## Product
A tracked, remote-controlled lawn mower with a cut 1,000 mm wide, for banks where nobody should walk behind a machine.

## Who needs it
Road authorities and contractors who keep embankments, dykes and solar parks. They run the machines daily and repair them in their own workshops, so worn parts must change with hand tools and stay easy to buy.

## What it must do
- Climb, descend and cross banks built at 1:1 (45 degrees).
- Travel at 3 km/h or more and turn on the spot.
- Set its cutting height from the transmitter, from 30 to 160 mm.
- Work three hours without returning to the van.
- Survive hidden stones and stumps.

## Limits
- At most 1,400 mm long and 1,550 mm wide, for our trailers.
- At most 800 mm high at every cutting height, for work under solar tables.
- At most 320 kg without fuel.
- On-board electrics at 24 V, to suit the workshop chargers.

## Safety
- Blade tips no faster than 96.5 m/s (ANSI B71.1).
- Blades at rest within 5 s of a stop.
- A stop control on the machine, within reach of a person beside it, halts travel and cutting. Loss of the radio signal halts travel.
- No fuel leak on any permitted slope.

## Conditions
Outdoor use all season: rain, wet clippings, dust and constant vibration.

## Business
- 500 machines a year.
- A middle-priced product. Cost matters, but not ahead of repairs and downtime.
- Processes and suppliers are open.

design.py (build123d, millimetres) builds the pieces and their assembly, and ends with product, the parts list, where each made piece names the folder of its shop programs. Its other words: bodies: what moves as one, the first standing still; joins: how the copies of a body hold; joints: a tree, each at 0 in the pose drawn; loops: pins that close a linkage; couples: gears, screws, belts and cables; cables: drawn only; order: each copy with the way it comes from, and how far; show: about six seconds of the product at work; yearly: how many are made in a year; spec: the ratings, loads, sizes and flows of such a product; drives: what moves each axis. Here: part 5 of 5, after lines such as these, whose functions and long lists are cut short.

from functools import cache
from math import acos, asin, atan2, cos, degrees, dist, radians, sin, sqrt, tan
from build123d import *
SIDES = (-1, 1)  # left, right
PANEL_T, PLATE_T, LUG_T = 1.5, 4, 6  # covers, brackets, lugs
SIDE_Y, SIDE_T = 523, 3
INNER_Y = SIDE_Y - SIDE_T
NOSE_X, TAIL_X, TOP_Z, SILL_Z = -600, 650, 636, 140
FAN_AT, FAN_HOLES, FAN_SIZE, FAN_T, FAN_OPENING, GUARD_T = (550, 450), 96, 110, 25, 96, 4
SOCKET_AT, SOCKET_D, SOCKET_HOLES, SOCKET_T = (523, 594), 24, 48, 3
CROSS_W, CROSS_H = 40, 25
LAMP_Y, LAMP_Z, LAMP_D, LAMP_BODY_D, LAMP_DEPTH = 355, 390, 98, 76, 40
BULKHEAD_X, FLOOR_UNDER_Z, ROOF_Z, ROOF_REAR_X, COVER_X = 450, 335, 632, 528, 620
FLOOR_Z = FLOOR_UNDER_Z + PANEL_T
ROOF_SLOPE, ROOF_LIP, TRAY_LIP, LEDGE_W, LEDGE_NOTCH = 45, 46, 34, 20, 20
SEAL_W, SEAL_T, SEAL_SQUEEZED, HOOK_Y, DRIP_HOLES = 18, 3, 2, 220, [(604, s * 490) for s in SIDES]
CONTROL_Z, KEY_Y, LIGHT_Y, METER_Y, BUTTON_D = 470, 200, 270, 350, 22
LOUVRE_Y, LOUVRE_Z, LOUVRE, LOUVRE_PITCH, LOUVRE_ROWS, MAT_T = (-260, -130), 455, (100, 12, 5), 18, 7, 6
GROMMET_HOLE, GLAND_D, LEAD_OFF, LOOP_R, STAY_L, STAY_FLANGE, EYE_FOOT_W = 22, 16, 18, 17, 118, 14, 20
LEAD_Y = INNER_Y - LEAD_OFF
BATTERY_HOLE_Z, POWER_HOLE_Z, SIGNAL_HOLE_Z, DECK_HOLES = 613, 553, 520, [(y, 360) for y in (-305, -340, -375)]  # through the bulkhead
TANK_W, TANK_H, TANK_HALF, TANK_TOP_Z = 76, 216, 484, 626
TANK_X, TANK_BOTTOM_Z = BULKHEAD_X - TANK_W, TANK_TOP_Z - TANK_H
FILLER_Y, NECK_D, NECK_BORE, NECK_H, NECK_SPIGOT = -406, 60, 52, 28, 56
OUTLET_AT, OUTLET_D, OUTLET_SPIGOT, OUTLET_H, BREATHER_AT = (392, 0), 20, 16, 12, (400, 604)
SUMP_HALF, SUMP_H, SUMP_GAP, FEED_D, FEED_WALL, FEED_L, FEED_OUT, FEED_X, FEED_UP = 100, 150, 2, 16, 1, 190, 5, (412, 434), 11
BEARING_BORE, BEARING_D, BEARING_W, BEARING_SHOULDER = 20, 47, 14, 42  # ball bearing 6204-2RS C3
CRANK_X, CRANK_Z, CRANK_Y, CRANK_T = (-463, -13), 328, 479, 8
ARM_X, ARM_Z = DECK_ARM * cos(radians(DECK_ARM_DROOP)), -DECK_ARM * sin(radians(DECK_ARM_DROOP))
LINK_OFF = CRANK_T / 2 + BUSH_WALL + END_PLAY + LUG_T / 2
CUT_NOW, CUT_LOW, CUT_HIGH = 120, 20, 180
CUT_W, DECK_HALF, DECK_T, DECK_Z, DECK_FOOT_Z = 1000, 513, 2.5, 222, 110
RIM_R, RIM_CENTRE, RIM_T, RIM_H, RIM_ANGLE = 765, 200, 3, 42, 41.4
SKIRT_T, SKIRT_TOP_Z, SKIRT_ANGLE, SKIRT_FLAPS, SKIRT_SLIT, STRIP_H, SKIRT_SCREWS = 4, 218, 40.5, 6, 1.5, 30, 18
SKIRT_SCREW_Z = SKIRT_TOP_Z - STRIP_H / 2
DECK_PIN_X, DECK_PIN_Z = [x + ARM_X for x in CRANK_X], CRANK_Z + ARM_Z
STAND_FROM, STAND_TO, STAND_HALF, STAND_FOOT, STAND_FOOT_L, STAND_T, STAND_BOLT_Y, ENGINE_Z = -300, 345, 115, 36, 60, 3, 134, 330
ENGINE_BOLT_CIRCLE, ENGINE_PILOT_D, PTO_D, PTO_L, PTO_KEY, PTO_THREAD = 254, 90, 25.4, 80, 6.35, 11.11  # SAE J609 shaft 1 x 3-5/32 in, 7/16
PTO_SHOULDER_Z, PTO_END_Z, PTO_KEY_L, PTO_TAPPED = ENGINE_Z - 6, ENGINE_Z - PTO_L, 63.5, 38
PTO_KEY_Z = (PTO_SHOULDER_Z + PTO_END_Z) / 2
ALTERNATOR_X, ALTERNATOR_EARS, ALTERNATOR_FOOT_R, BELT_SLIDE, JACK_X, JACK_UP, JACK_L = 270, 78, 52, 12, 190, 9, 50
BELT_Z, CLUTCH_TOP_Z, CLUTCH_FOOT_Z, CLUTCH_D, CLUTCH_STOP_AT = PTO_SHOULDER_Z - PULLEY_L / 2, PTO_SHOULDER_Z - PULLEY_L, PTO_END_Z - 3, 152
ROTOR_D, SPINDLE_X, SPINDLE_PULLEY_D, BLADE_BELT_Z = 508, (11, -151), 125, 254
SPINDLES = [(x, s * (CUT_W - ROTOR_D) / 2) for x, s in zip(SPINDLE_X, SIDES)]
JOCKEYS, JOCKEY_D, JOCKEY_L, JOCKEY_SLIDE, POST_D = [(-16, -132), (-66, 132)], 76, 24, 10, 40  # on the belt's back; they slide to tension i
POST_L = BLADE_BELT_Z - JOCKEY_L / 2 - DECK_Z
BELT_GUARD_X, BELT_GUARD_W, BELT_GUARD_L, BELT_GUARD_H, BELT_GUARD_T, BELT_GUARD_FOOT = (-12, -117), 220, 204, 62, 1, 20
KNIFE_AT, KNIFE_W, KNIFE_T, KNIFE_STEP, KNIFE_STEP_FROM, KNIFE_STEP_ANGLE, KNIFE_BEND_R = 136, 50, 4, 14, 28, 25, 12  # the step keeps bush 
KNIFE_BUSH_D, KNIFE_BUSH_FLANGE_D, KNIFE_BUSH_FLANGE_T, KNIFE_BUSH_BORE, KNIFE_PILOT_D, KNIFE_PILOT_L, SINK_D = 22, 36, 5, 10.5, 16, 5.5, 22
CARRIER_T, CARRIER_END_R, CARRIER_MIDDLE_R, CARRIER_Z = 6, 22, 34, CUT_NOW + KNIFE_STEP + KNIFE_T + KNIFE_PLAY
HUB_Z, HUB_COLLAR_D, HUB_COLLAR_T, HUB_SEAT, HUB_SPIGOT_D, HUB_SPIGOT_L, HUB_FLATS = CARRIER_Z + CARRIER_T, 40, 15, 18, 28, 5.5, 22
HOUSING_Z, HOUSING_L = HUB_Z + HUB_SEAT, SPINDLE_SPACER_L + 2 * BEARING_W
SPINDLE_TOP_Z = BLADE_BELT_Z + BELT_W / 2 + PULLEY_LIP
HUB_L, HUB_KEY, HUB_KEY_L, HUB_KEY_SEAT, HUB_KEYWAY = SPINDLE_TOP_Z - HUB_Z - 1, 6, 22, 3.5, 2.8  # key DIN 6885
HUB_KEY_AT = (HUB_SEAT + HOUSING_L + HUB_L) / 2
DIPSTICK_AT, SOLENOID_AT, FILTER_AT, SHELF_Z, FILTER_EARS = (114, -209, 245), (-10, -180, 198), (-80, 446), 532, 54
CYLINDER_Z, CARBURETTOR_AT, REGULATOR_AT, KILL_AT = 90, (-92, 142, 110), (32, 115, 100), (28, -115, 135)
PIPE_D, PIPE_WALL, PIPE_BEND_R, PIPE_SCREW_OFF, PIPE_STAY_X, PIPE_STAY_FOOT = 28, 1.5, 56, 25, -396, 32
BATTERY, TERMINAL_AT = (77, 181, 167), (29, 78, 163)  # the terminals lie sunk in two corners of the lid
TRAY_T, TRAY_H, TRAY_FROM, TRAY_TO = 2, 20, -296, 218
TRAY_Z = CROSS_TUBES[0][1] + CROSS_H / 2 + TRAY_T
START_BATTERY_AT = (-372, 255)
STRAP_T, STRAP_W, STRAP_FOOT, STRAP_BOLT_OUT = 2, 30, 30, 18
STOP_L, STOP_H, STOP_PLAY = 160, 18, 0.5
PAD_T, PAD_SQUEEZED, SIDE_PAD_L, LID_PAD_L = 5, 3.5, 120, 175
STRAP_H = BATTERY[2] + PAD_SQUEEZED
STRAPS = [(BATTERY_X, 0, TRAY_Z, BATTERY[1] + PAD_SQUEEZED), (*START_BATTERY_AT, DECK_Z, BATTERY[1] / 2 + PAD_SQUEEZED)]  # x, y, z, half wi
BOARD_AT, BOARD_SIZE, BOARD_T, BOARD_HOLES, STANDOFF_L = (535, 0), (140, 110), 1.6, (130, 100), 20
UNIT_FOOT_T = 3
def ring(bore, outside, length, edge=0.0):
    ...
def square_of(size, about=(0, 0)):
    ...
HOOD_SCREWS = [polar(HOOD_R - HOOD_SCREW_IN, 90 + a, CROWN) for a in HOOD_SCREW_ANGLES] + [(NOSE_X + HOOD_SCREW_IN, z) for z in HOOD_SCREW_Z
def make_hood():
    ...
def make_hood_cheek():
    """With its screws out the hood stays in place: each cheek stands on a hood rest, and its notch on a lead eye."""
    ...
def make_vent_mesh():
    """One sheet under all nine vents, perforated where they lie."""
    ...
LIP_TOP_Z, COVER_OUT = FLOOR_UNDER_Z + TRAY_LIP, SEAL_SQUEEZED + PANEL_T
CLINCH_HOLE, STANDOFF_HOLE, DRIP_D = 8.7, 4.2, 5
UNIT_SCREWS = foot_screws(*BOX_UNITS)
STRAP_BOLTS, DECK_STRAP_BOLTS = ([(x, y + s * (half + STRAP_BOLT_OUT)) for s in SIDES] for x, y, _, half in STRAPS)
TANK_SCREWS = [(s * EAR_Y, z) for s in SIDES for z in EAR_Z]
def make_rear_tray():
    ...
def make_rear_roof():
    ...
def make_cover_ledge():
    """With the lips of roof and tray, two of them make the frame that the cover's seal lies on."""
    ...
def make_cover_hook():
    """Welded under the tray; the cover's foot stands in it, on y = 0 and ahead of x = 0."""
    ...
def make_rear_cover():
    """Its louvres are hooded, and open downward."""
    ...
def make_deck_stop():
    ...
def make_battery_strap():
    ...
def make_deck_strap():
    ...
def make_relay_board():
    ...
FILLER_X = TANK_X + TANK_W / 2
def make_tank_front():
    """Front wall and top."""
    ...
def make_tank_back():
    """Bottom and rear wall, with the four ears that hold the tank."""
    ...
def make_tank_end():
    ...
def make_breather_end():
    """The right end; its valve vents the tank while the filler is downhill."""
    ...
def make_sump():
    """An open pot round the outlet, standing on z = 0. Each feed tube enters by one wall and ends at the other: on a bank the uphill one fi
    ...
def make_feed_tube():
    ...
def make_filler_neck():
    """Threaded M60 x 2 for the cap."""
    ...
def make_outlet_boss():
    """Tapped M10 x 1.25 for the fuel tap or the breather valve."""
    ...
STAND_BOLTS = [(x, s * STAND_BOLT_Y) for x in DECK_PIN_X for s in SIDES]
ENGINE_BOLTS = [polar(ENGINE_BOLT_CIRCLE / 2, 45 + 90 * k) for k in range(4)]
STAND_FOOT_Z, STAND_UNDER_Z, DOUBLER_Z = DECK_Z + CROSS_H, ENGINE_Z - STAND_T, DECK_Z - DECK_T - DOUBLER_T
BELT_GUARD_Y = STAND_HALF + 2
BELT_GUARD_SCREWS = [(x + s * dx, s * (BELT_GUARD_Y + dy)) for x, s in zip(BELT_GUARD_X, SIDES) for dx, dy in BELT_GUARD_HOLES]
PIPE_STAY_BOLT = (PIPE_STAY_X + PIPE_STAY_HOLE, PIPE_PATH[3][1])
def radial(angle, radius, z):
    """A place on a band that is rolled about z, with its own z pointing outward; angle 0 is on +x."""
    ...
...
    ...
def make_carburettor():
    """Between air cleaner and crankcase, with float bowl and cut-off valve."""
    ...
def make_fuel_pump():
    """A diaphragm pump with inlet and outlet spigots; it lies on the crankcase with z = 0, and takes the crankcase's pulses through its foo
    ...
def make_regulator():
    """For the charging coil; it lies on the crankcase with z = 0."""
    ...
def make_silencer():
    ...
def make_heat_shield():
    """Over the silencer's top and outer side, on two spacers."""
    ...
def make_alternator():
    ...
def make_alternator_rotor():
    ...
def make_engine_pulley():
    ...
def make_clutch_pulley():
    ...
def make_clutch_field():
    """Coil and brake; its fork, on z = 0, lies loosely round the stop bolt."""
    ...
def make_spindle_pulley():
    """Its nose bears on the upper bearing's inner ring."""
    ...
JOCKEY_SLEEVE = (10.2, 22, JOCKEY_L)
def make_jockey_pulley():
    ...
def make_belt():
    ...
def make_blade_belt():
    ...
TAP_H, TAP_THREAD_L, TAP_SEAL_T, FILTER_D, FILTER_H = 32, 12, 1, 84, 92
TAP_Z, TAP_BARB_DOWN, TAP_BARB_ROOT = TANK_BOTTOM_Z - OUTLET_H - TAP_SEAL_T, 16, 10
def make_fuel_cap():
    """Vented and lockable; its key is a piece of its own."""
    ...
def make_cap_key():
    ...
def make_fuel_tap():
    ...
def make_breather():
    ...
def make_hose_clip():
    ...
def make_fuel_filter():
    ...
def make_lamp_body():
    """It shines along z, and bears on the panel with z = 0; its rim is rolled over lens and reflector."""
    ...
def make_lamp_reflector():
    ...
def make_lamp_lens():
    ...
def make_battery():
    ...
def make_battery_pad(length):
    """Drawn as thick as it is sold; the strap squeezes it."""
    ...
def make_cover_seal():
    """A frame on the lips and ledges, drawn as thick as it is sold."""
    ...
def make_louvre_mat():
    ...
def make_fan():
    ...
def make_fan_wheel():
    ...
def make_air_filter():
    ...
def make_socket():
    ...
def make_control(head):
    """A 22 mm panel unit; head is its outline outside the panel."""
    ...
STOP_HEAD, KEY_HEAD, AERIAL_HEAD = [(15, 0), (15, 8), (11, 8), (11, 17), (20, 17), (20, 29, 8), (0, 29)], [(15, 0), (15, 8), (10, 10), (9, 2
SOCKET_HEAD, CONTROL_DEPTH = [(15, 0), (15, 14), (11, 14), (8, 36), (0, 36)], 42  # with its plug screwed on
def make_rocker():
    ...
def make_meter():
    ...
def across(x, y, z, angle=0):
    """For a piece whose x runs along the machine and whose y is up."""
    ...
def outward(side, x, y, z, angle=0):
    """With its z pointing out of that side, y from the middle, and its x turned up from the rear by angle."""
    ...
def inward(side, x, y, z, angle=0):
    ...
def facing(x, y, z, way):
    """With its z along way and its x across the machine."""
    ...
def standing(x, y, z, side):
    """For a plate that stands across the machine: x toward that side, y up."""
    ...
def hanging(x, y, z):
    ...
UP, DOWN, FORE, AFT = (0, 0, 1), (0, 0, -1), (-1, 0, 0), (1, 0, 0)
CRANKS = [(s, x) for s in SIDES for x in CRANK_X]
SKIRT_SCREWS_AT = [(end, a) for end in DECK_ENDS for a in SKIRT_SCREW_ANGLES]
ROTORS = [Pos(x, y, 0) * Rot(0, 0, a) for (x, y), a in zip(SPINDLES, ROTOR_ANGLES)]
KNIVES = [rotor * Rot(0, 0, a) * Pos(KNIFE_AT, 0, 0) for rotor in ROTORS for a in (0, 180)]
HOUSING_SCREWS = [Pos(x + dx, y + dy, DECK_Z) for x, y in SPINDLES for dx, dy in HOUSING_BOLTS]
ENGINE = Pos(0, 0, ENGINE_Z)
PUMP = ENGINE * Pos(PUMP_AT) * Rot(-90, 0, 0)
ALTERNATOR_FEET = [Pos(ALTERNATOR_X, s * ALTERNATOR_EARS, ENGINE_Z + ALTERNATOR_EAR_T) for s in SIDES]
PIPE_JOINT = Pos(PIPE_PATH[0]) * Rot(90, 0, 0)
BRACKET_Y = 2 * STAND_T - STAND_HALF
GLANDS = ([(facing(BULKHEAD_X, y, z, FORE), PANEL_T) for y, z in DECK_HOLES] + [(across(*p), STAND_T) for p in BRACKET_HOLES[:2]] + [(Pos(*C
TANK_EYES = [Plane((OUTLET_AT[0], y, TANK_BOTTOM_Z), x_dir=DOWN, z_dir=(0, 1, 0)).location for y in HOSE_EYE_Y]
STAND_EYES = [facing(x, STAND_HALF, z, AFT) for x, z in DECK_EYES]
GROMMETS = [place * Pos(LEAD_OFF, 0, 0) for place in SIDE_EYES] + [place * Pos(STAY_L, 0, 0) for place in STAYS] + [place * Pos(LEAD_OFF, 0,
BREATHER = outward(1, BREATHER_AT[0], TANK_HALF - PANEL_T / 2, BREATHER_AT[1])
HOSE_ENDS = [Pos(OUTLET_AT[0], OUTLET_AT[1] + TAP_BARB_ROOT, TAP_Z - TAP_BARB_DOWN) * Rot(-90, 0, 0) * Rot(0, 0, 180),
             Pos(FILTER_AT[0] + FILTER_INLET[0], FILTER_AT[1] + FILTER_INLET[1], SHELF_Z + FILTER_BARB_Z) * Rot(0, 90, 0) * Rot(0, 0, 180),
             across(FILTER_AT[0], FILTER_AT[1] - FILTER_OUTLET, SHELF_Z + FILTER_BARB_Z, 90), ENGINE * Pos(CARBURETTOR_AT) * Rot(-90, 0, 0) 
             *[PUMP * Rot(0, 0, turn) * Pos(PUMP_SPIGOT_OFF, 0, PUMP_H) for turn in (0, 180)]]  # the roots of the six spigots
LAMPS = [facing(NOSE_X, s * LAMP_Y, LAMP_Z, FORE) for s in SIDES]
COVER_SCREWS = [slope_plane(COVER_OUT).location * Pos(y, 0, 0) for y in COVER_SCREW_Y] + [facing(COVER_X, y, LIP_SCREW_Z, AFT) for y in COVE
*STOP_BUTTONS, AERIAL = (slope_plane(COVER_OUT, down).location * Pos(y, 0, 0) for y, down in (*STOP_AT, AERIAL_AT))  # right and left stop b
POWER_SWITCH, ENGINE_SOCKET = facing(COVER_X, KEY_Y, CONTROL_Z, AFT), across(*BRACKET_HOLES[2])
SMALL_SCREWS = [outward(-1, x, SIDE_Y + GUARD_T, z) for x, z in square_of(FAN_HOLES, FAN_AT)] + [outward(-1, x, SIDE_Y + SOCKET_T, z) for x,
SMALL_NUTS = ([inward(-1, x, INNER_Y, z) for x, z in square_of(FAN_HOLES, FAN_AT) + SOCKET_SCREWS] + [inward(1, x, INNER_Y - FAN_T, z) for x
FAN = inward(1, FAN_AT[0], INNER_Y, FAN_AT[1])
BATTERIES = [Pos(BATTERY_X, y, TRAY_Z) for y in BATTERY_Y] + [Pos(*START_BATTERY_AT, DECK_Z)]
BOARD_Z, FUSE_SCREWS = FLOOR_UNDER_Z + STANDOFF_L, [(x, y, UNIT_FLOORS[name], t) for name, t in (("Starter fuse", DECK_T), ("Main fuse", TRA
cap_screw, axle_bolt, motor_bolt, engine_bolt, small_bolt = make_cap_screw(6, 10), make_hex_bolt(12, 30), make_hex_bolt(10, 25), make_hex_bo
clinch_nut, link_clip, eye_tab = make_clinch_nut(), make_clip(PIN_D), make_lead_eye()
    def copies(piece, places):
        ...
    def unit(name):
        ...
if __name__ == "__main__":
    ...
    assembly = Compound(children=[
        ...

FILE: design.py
        *copies(make_washer_screw(20), [end * radial(a, RIM_R + 2 * RIM_T + SKIRT_T, SKIRT_SCREW_Z) for end, a in SKIRT_SCREWS_AT]),  # Skirt screw
        *copies(make_nut(6, True), [end * radial(a, RIM_R, SKIRT_SCREW_Z) * Rot(180, 0, 0) for end, a in SKIRT_SCREWS_AT]),  # Skirt nut
        *copies(make_deck_tube(), [Pos(x, 0, DECK_Z + CROSS_H / 2) * Rot(0, 0, 90) for x in DECK_PIN_X]),  # Deck tube
        *copies(make_crush_sleeve(), [Pos(x, y, DECK_Z) for x, y in STAND_BOLTS]),  # Crush sleeve
        *copies(make_deck_lug(), [across(x + ARM_X, s * (CRANK_Y - LINK_OFF), DECK_PIN_Z) for s, x in CRANKS]),  # Deck lug
        make_engine_stand(),  # Engine stand-1
        *copies(make_stand_rib(), [standing(x, 0, STAND_FOOT_Z, 1) for x in DECK_PIN_X]),  # Stand rib
        standing(JACK_X, 0, ENGINE_Z, 1) * make_jack_lug(),  # Jack lug-1
        across(0, BRACKET_Y + STAND_T, ENGINE_Z) * make_lead_bracket(),  # Lead bracket-1
        *copies(eye_tab, STAND_EYES),  # Stand eye
        *copies(make_hex_bolt(8, 45), [hanging(x, y, DECK_Z - DECK_T) for x, y in STAND_BOLTS]),  # Stand bolt
        *copies(make_nut(8, True), [Pos(x, y, STAND_FOOT_Z + STAND_T) for x, y in STAND_BOLTS]),  # Stand nut
        ENGINE * make_crankcase(),  # Crankcase-1
        ENGINE * make_shroud(),  # Shroud-1
        ENGINE * make_fan_screen(),  # Fan screen-1
        ENGINE * make_dipstick_tube(),  # Dipstick tube-1
        ENGINE * Pos(DIPSTICK_AT) * make_dipstick_cap(),  # Dipstick cap-1
        ENGINE * make_starter(),  # Starter-1
        ENGINE * Pos(CARBURETTOR_AT) * make_carburettor(),  # Carburettor-1
        PUMP * make_fuel_pump(),  # Fuel pump-1
        ENGINE * Pos(REGULATOR_AT) * Rot(-90, 0, 0) * make_regulator(),  # Regulator-1
        ENGINE * make_silencer(),  # Silencer-1
        ENGINE * make_heat_shield(),  # Heat shield-1
        ENGINE * make_crankshaft(),  # Crankshaft-1
        *copies(ring(*WASHERS[8]), [hanging(x, y, ENGINE_Z - STAND_T) for x, y in ENGINE_BOLTS]),  # Engine washer
        *copies(engine_bolt, [hanging(x, y, ENGINE_Z - STAND_T - WASHERS[8][2]) for x, y in ENGINE_BOLTS]),  # Engine bolt
        ENGINE * Pos(ALTERNATOR_X, 0, 0) * make_alternator(),  # Alternator-1
        ENGINE * Pos(ALTERNATOR_X, 0, 0) * make_alternator_rotor(),  # Alternator rotor-1
        *copies(make_coach_bolt(8, ALTERNATOR_BOLT_L), [hanging(ALTERNATOR_X, s * ALTERNATOR_EARS, STAND_UNDER_Z) for s in SIDES]),  # Alternator bolt
        *copies(ring(*WASHERS[8]), ALTERNATOR_FEET),  # Alternator washer
        *copies(make_nut(8), [place * Pos(0, 0, WASHERS[8][2]) for place in ALTERNATOR_FEET]),  # Alternator nut
        facing(ALTERNATOR_X - ALTERNATOR_FOOT_R - JACK_L, 0, ENGINE_Z + JACK_UP, FORE) * make_hex_bolt(8, JACK_L),  # Jack screw-1
        facing(JACK_X, 0, ENGINE_Z + JACK_UP, FORE) * make_nut(8),  # Jack nut-1
        Pos(0, 0, BELT_Z) * make_engine_pulley(),  # Engine pulley-1
        Pos(0, 0, BELT_Z) * make_belt(),  # Belt-1
        Pos(PTO_KEYWAY - 0.2 - PTO_KEY, 0, PTO_KEY_Z) * make_key(PTO_KEY, PTO_KEY, PTO_KEY_L),  # Rotor key-1
        Pos(0, 0, CLUTCH_STOP_AT[1]) * make_clutch_field(),  # Clutch field-1
        Pos(0, 0, BLADE_BELT_Z) * make_clutch_pulley(),  # Clutch pulley-1
        hanging(0, 0, CLUTCH_FOOT_Z) * ring(*END_WASHERS[PTO_THREAD]),  # Clutch washer-1
        hanging(0, 0, CLUTCH_FOOT_Z - END_WASHERS[PTO_THREAD][2]) * make_hex_bolt(PTO_THREAD, CLUTCH_BOLT_L),  # Clutch bolt-1
        outward(1, CLUTCH_STOP_AT[0], STAND_HALF, CLUTCH_STOP_AT[1]) * make_hex_bolt(8, 30),  # Clutch stop-1
        inward(1, CLUTCH_STOP_AT[0], STAND_HALF - STAND_T, CLUTCH_STOP_AT[1]) * make_nut(8, True),  # Stop nut-1
        Pos(0, 0, BLADE_BELT_Z) * make_blade_belt(),  # Blade belt-1
        *copies(make_coach_bolt(10, JOCKEY_BOLT_L), [hanging(x, y, DOUBLER_Z) for x, y in JOCKEYS]),  # Jockey bolt
        *copies(make_jockey_post(), [Pos(x, y, DECK_Z) for x, y in JOCKEYS]),  # Jockey post
        *copies(ring(*JOCKEY_SLEEVE), [Pos(x, y, DECK_Z + POST_L) for x, y in JOCKEYS]),  # Jockey sleeve
        *copies(make_jockey_pulley(), [Pos(x, y, BLADE_BELT_Z) for x, y in JOCKEYS]),  # Jockey pulley
        *copies(make_nut(10, True), [Pos(x, y, DECK_Z + POST_L + JOCKEY_L) for x, y in JOCKEYS]),  # Jockey nut
        *copies(make_belt_guard(), [Pos(x, s * BELT_GUARD_Y, DECK_Z) * Rot(0, 0, 90 - 90 * s) for x, s in zip(BELT_GUARD_X, SIDES)]),  # Belt guard
        *copies(cap_screw, [Pos(x, y, DECK_Z + BELT_GUARD_T) for x, y in BELT_GUARD_SCREWS]),  # Belt guard screw
        *copies(make_spindle_housing(), [Pos(x, y, HOUSING_Z) for x, y in SPINDLES]),  # Spindle housing
        *copies(ring(*WASHERS[8]), HOUSING_SCREWS),  # Housing washer
        *copies(engine_bolt, [place * Pos(0, 0, WASHERS[8][2]) for place in HOUSING_SCREWS]),  # Housing bolt
        *copies(make_spindle_spacer(), [place * Pos(0, 0, HOUSING_Z + BEARING_W) for place in ROTORS]),  # Spindle spacer
        *copies(make_blade_hub(), [place * Pos(0, 0, HUB_Z) for place in ROTORS]),  # Blade hub

        *copies(make_key(HUB_KEY, HUB_KEY, HUB_KEY_L), [place * Pos(BEARING_BORE / 2 - HUB_KEY_SEAT, 0, HUB_Z + HUB_KEY_AT) for place in ROTORS]),  # Spindle key
        *copies(make_spindle_pulley(), [place * Pos(0, 0, BLADE_BELT_Z) for place in ROTORS]),  # Spindle pulley
        *copies(ring(*END_WASHERS[8]), [place * Pos(0, 0, SPINDLE_TOP_Z) for place in ROTORS]),  # Spindle washer
        *copies(ring(*WASHERS[8]), [place * Pos(0, 0, SPINDLE_TOP_Z + END_WASHERS[8][2]) for place in ROTORS]),  # Pulley washer
        *copies(make_hex_bolt(8, 25), [place * Pos(0, 0, SPINDLE_TOP_Z + END_WASHERS[8][2] + WASHERS[8][2]) for place in ROTORS]),  # Pulley bolt
        *copies(make_blade_carrier(), [place * Pos(0, 0, CARRIER_Z) for place in ROTORS]),  # Blade carrier
        *copies(ring(*END_WASHERS[12]), [place * hanging(0, 0, CARRIER_Z) for place in ROTORS]),  # Blade washer
        *copies(ring(*WASHERS[12]), [place * hanging(0, 0, CARRIER_Z - END_WASHERS[12][2]) for place in ROTORS]),  # Carrier washer
        *copies(axle_bolt, [place * hanging(0, 0, CARRIER_Z - END_WASHERS[12][2] - WASHERS[12][2]) for place in ROTORS]),  # Carrier bolt
        *copies(make_knife(), [place * Pos(0, 0, CUT_NOW) for place in KNIVES]),  # Knife
        *copies(make_knife_bush(), [place * Pos(0, 0, CUT_NOW + KNIFE_STEP) for place in KNIVES]),  # Knife bush
        *copies(make_sunk_screw(10, 30), [place * hanging(0, 0, CUT_NOW + KNIFE_STEP - KNIFE_BUSH_FLANGE_T) for place in KNIVES]),  # Knife bolt
        *copies(make_panel_nut(10, HEX[10][0], KNIFE_NUT_H), [place * Pos(0, 0, HUB_Z) for place in KNIVES]),  # Knife nut
        make_tail_pipe(),  # Tail pipe-1
        PIPE_JOINT * make_pipe_flange(),  # Pipe flange-1
        Pos(PIPE_STAY_X, PIPE_STAY_BOLT[1], DECK_Z) * make_pipe_stay(),  # Pipe stay-1
        *copies(small_bolt, [PIPE_JOINT * Pos(0, s * PIPE_SCREW_OFF, PLATE_T) for s in SIDES] + [Pos(*PIPE_STAY_BOLT, DECK_Z + STRAP_T)]),  # Pipe bolt
        hanging(*PIPE_STAY_BOLT, DECK_Z - DECK_T) * make_nut(6, True),  # Pipe nut-1
        make_tank_front(),  # Tank front-1
        make_tank_back(),  # Tank back-1
        across(FILLER_X, PANEL_T - TANK_HALF, TANK_TOP_Z - TANK_H / 2) * make_tank_end(),  # Tank end-1
        across(FILLER_X, TANK_HALF - PANEL_T, TANK_TOP_Z - TANK_H / 2) * make_breather_end(),  # Breather end-1
        Pos(0, 0, TANK_BOTTOM_Z + PANEL_T) * make_sump(),  # Sump-1
        *copies(make_feed_tube(), [outward(s, x, SUMP_HALF + FEED_OUT - FEED_L, TANK_BOTTOM_Z + PANEL_T + FEED_UP) for x, s in zip(FEED_X, SIDES)]),  # Feed tube
        *copies(eye_tab, TANK_EYES),  # Hose eye
        Pos(FILLER_X, FILLER_Y, TANK_TOP_Z) * make_filler_neck(),  # Filler neck-1
        *copies(make_outlet_boss(), [Pos(*OUTLET_AT, TANK_BOTTOM_Z), BREATHER * Pos(0, 0, -PANEL_T)]),  # Outlet boss
        *copies(cap_screw, [facing(BULKHEAD_X - PANEL_T, y, z, FORE) for y, z in TANK_SCREWS]),  # Tank screw
        Pos(FILLER_X, FILLER_Y, TANK_TOP_Z + NECK_H) * make_fuel_cap(),  # Fuel cap-1
        Pos(FILLER_X, FILLER_Y, TANK_TOP_Z + NECK_H + 25) * make_cap_key(),  # Cap key-1
        *copies(ring(10.2, 13.9, TAP_SEAL_T), [Pos(*OUTLET_AT, TAP_Z), BREATHER]),  # Tap seal
        BREATHER * Pos(0, 0, TAP_SEAL_T) * make_breather(),  # Breather-1
        Pos(*OUTLET_AT, TAP_Z) * make_fuel_tap(),  # Fuel tap-1
        Pos(*FILTER_AT, SHELF_Z) * make_fuel_filter(),  # Fuel filter-1
        *copies(cap_screw, [Pos(FILTER_AT[0] + s * FILTER_EARS, FILTER_AT[1], SHELF_Z + PLATE_T) for s in SIDES]),  # Filter screw
        *copies(make_hose_clip(), [place * Pos(0, 0, 2.5) for place in HOSE_ENDS]),  # Hose clip
        make_hood(),  # Hood-1
        make_vent_mesh(),  # Vent mesh-1
        *copies(make_hood_cheek(), [across(0, s * (INNER_Y - LUG_T / 2), 0) for s in SIDES]),  # Hood cheek
        *copies(make_washer_screw(12), [outward(s, x, SIDE_Y, z) for s in SIDES for x, z in HOOD_SCREWS]),  # Hood screw
        *copies(make_lamp_body(), LAMPS),  # Lamp body
        *copies(make_lamp_reflector(), LAMPS),  # Lamp reflector
        *copies(make_lamp_lens(), LAMPS),  # Lamp lens
        *copies(make_panel_nut(LAMP_BODY_D, 85, 8), [facing(NOSE_X + PANEL_T, s * LAMP_Y, LAMP_Z, AFT) for s in SIDES]),  # Lamp nut
        make_rear_tray(),  # Rear tray-1
        make_rear_roof(),  # Rear roof-1
        make_rear_cover(),  # Rear cover-1
        *copies(make_cover_ledge(), [Pos(0, s * (INNER_Y - LEDGE_W / 2), 0) for s in SIDES]),  # Cover ledge
        *copies(make_cover_hook(), [across(COVER_X, s * HOOK_Y, FLOOR_UNDER_Z) for s in SIDES]),  # Cover hook
        make_cover_seal(),  # Cover seal-1
        facing(COVER_X - PANEL_T, sum(LOUVRE_Y) / 2, LOUVRE_Z, FORE) * make_louvre_mat(),  # Louvre mat-1
        *copies(make_cap_screw(6, 12), COVER_SCREWS),  # Cover screw
        *copies(clinch_nut, [place * hanging(0, 0, -COVER_OUT - PANEL_T) for place in COVER_SCREWS] + [facing(BULKHEAD_X + PANEL_T, y, z, AFT) for y, z in TANK_SCREWS] + [hanging(x, y, DECK_Z - DECK_T) for x, y in BELT_GUARD_SCREWS]),  # Clinch nut
        *copies(make_grommet(GROMMET_BORE), GROMMETS),  # Grommet
        *copies(make_grommet(BATTERY_LEAD_D), [facing(BULKHEAD_X, s * LEAD_Y, BATTERY_HOLE_Z, AFT) for s in SIDES]),  # Battery lead seal
        *copies(make_grommet(MOTOR_LEAD_D), [facing(BULKHEAD_X, s * LEAD_Y, POWER_HOLE_Z, AFT) for s in SIDES]),  # Motor lead seal
        *copies(make_grommet(SIGNAL_LEAD_D, SIGNAL_WAYS), [facing(BULKHEAD_X, s * LEAD_Y, SIGNAL_HOLE_Z, AFT) for s in SIDES]),  # Signal lead seal
        *copies(make_gland(), [place for place, _ in GLANDS]),  # Gland
        *copies(make_panel_nut(GLAND_D, 22, 5), [place * hanging(0, 0, -wall) for place, wall in GLANDS]),  # Gland nut
        *copies(make_deck_stop(), [standing(START_BATTERY_AT[0] + s * (BATTERY[0] / 2 + STOP_PLAY), START_BATTERY_AT[1], DECK_Z, s) for s in SIDES]),  # Deck stop
        *copies(make_battery(), BATTERIES),  # Battery
        Pos(STRAPS[0][:3]) * make_battery_strap(),  # Battery strap-1
        Pos(STRAPS[1][:3]) * make_deck_strap(),  # Deck strap-1
        *copies(make_battery_pad(LID_PAD_L), [place * Pos(0, 0, STRAP_H) for place in BATTERIES]),  # Lid pad
        *copies(make_battery_pad(SIDE_PAD_L), [Pos(x, y, z) * outward(s, 0, half, STRAP_H / 2) for x, y, z, half in STRAPS for s in SIDES]),  # Battery pad
        *copies(make_stud(6, 16), [Pos(x, y, TRAY_Z - TRAY_T) for x, y in STRAP_BOLTS]),  # Strap stud
        *copies(small_bolt, [hanging(x, y, DECK_Z - DECK_T) for x, y in DECK_STRAP_BOLTS]),  # Strap bolt
        *copies(make_nut(6, True), [Pos(x, y, TRAY_Z + STRAP_T) for x, y in STRAP_BOLTS] + [Pos(x, y, DECK_Z + STRAP_T) for x, y in DECK_STRAP_BOLTS]),  # Strap nut
        *unit("Motor driver"),  # Motor driver
        *unit("Contactor"),  # Contactor
        *unit("Breaker"),  # Breaker
        *unit("Receiver"),  # Receiver
        *unit("Fuse block"),  # Fuse block
        *unit("Alternator fuse"),  # Alternator fuse
        *unit("Earth bar"),  # Earth bar
        *unit("Starter fuse"),  # Starter fuse
        *unit("Main fuse"),  # Main fuse
        *copies(make_pan_screw(4, 12), [Pos(x, y, z + UNIT_FOOT_T) for x, y, z, _ in FUSE_SCREWS]),  # Fuse screw
        *copies(make_nut(4, True), [hanging(x, y, z - t) for x, y, z, t in FUSE_SCREWS]),  # Fuse nut
        *copies(make_pan_screw(4, 12), [Pos(x, y, FLOOR_Z + UNIT_FOOT_T) for x, y in UNIT_SCREWS]),  # Unit screw
        *copies(make_nut(4, True), [hanging(x, y, FLOOR_UNDER_Z) for x, y in UNIT_SCREWS]),  # Unit nut
        *copies(ring(3, STANDOFF_HOLE, STANDOFF_L), [Pos(x, y, FLOOR_UNDER_Z) for x, y in square_of(BOARD_HOLES, BOARD_AT)]),  # Standoff
        Pos(*BOARD_AT, BOARD_Z) * make_relay_board(),  # Relay board-1
        *copies(make_pan_screw(3, 6), [Pos(x, y, BOARD_Z + BOARD_T) for x, y in square_of(BOARD_HOLES, BOARD_AT)]),  # Board screw
        FAN * make_fan(),  # Fan-1
        FAN * make_fan_wheel(),  # Fan wheel-1
        *copies(make_pan_screw(4, 35), [outward(1, x, SIDE_Y, z) for x, z in square_of(FAN_HOLES, FAN_AT)]),  # Fan screw
        outward(-1, FAN_AT[0], SIDE_Y, FAN_AT[1]) * make_air_filter(),  # Air filter-1
        outward(-1, SOCKET_AT[0], SIDE_Y, SOCKET_AT[1]) * make_socket(),  # Charging socket-1
        *copies(make_pan_screw(4, 16), SMALL_SCREWS),  # Guard screw
        *copies(make_nut(4, True), SMALL_NUTS),  # Small nut
        *copies(make_control(STOP_HEAD), STOP_BUTTONS),  # Stop button
        POWER_SWITCH * make_control(KEY_HEAD),  # Power switch-1
        AERIAL * make_control(AERIAL_HEAD),  # Aerial-1
        ENGINE_SOCKET * make_control(SOCKET_HEAD),  # Engine socket-1
        *copies(make_panel_nut(BUTTON_D, 27, 5), [place * hanging(0, 0, -PANEL_T) for place in (STOP_BUTTONS[0], POWER_SWITCH, AERIAL)] + [ENGINE_SOCKET * hanging(0, 0, -STAND_T), STOP_BUTTONS[1] * hanging(0, 0, -PANEL_T)]),  # Panel nut
        facing(COVER_X, LIGHT_Y, CONTROL_Z, AFT) * make_rocker(),  # Light switch-1
        facing(COVER_X, METER_Y, CONTROL_Z, AFT) * make_meter(),  # Meter-1
    ])
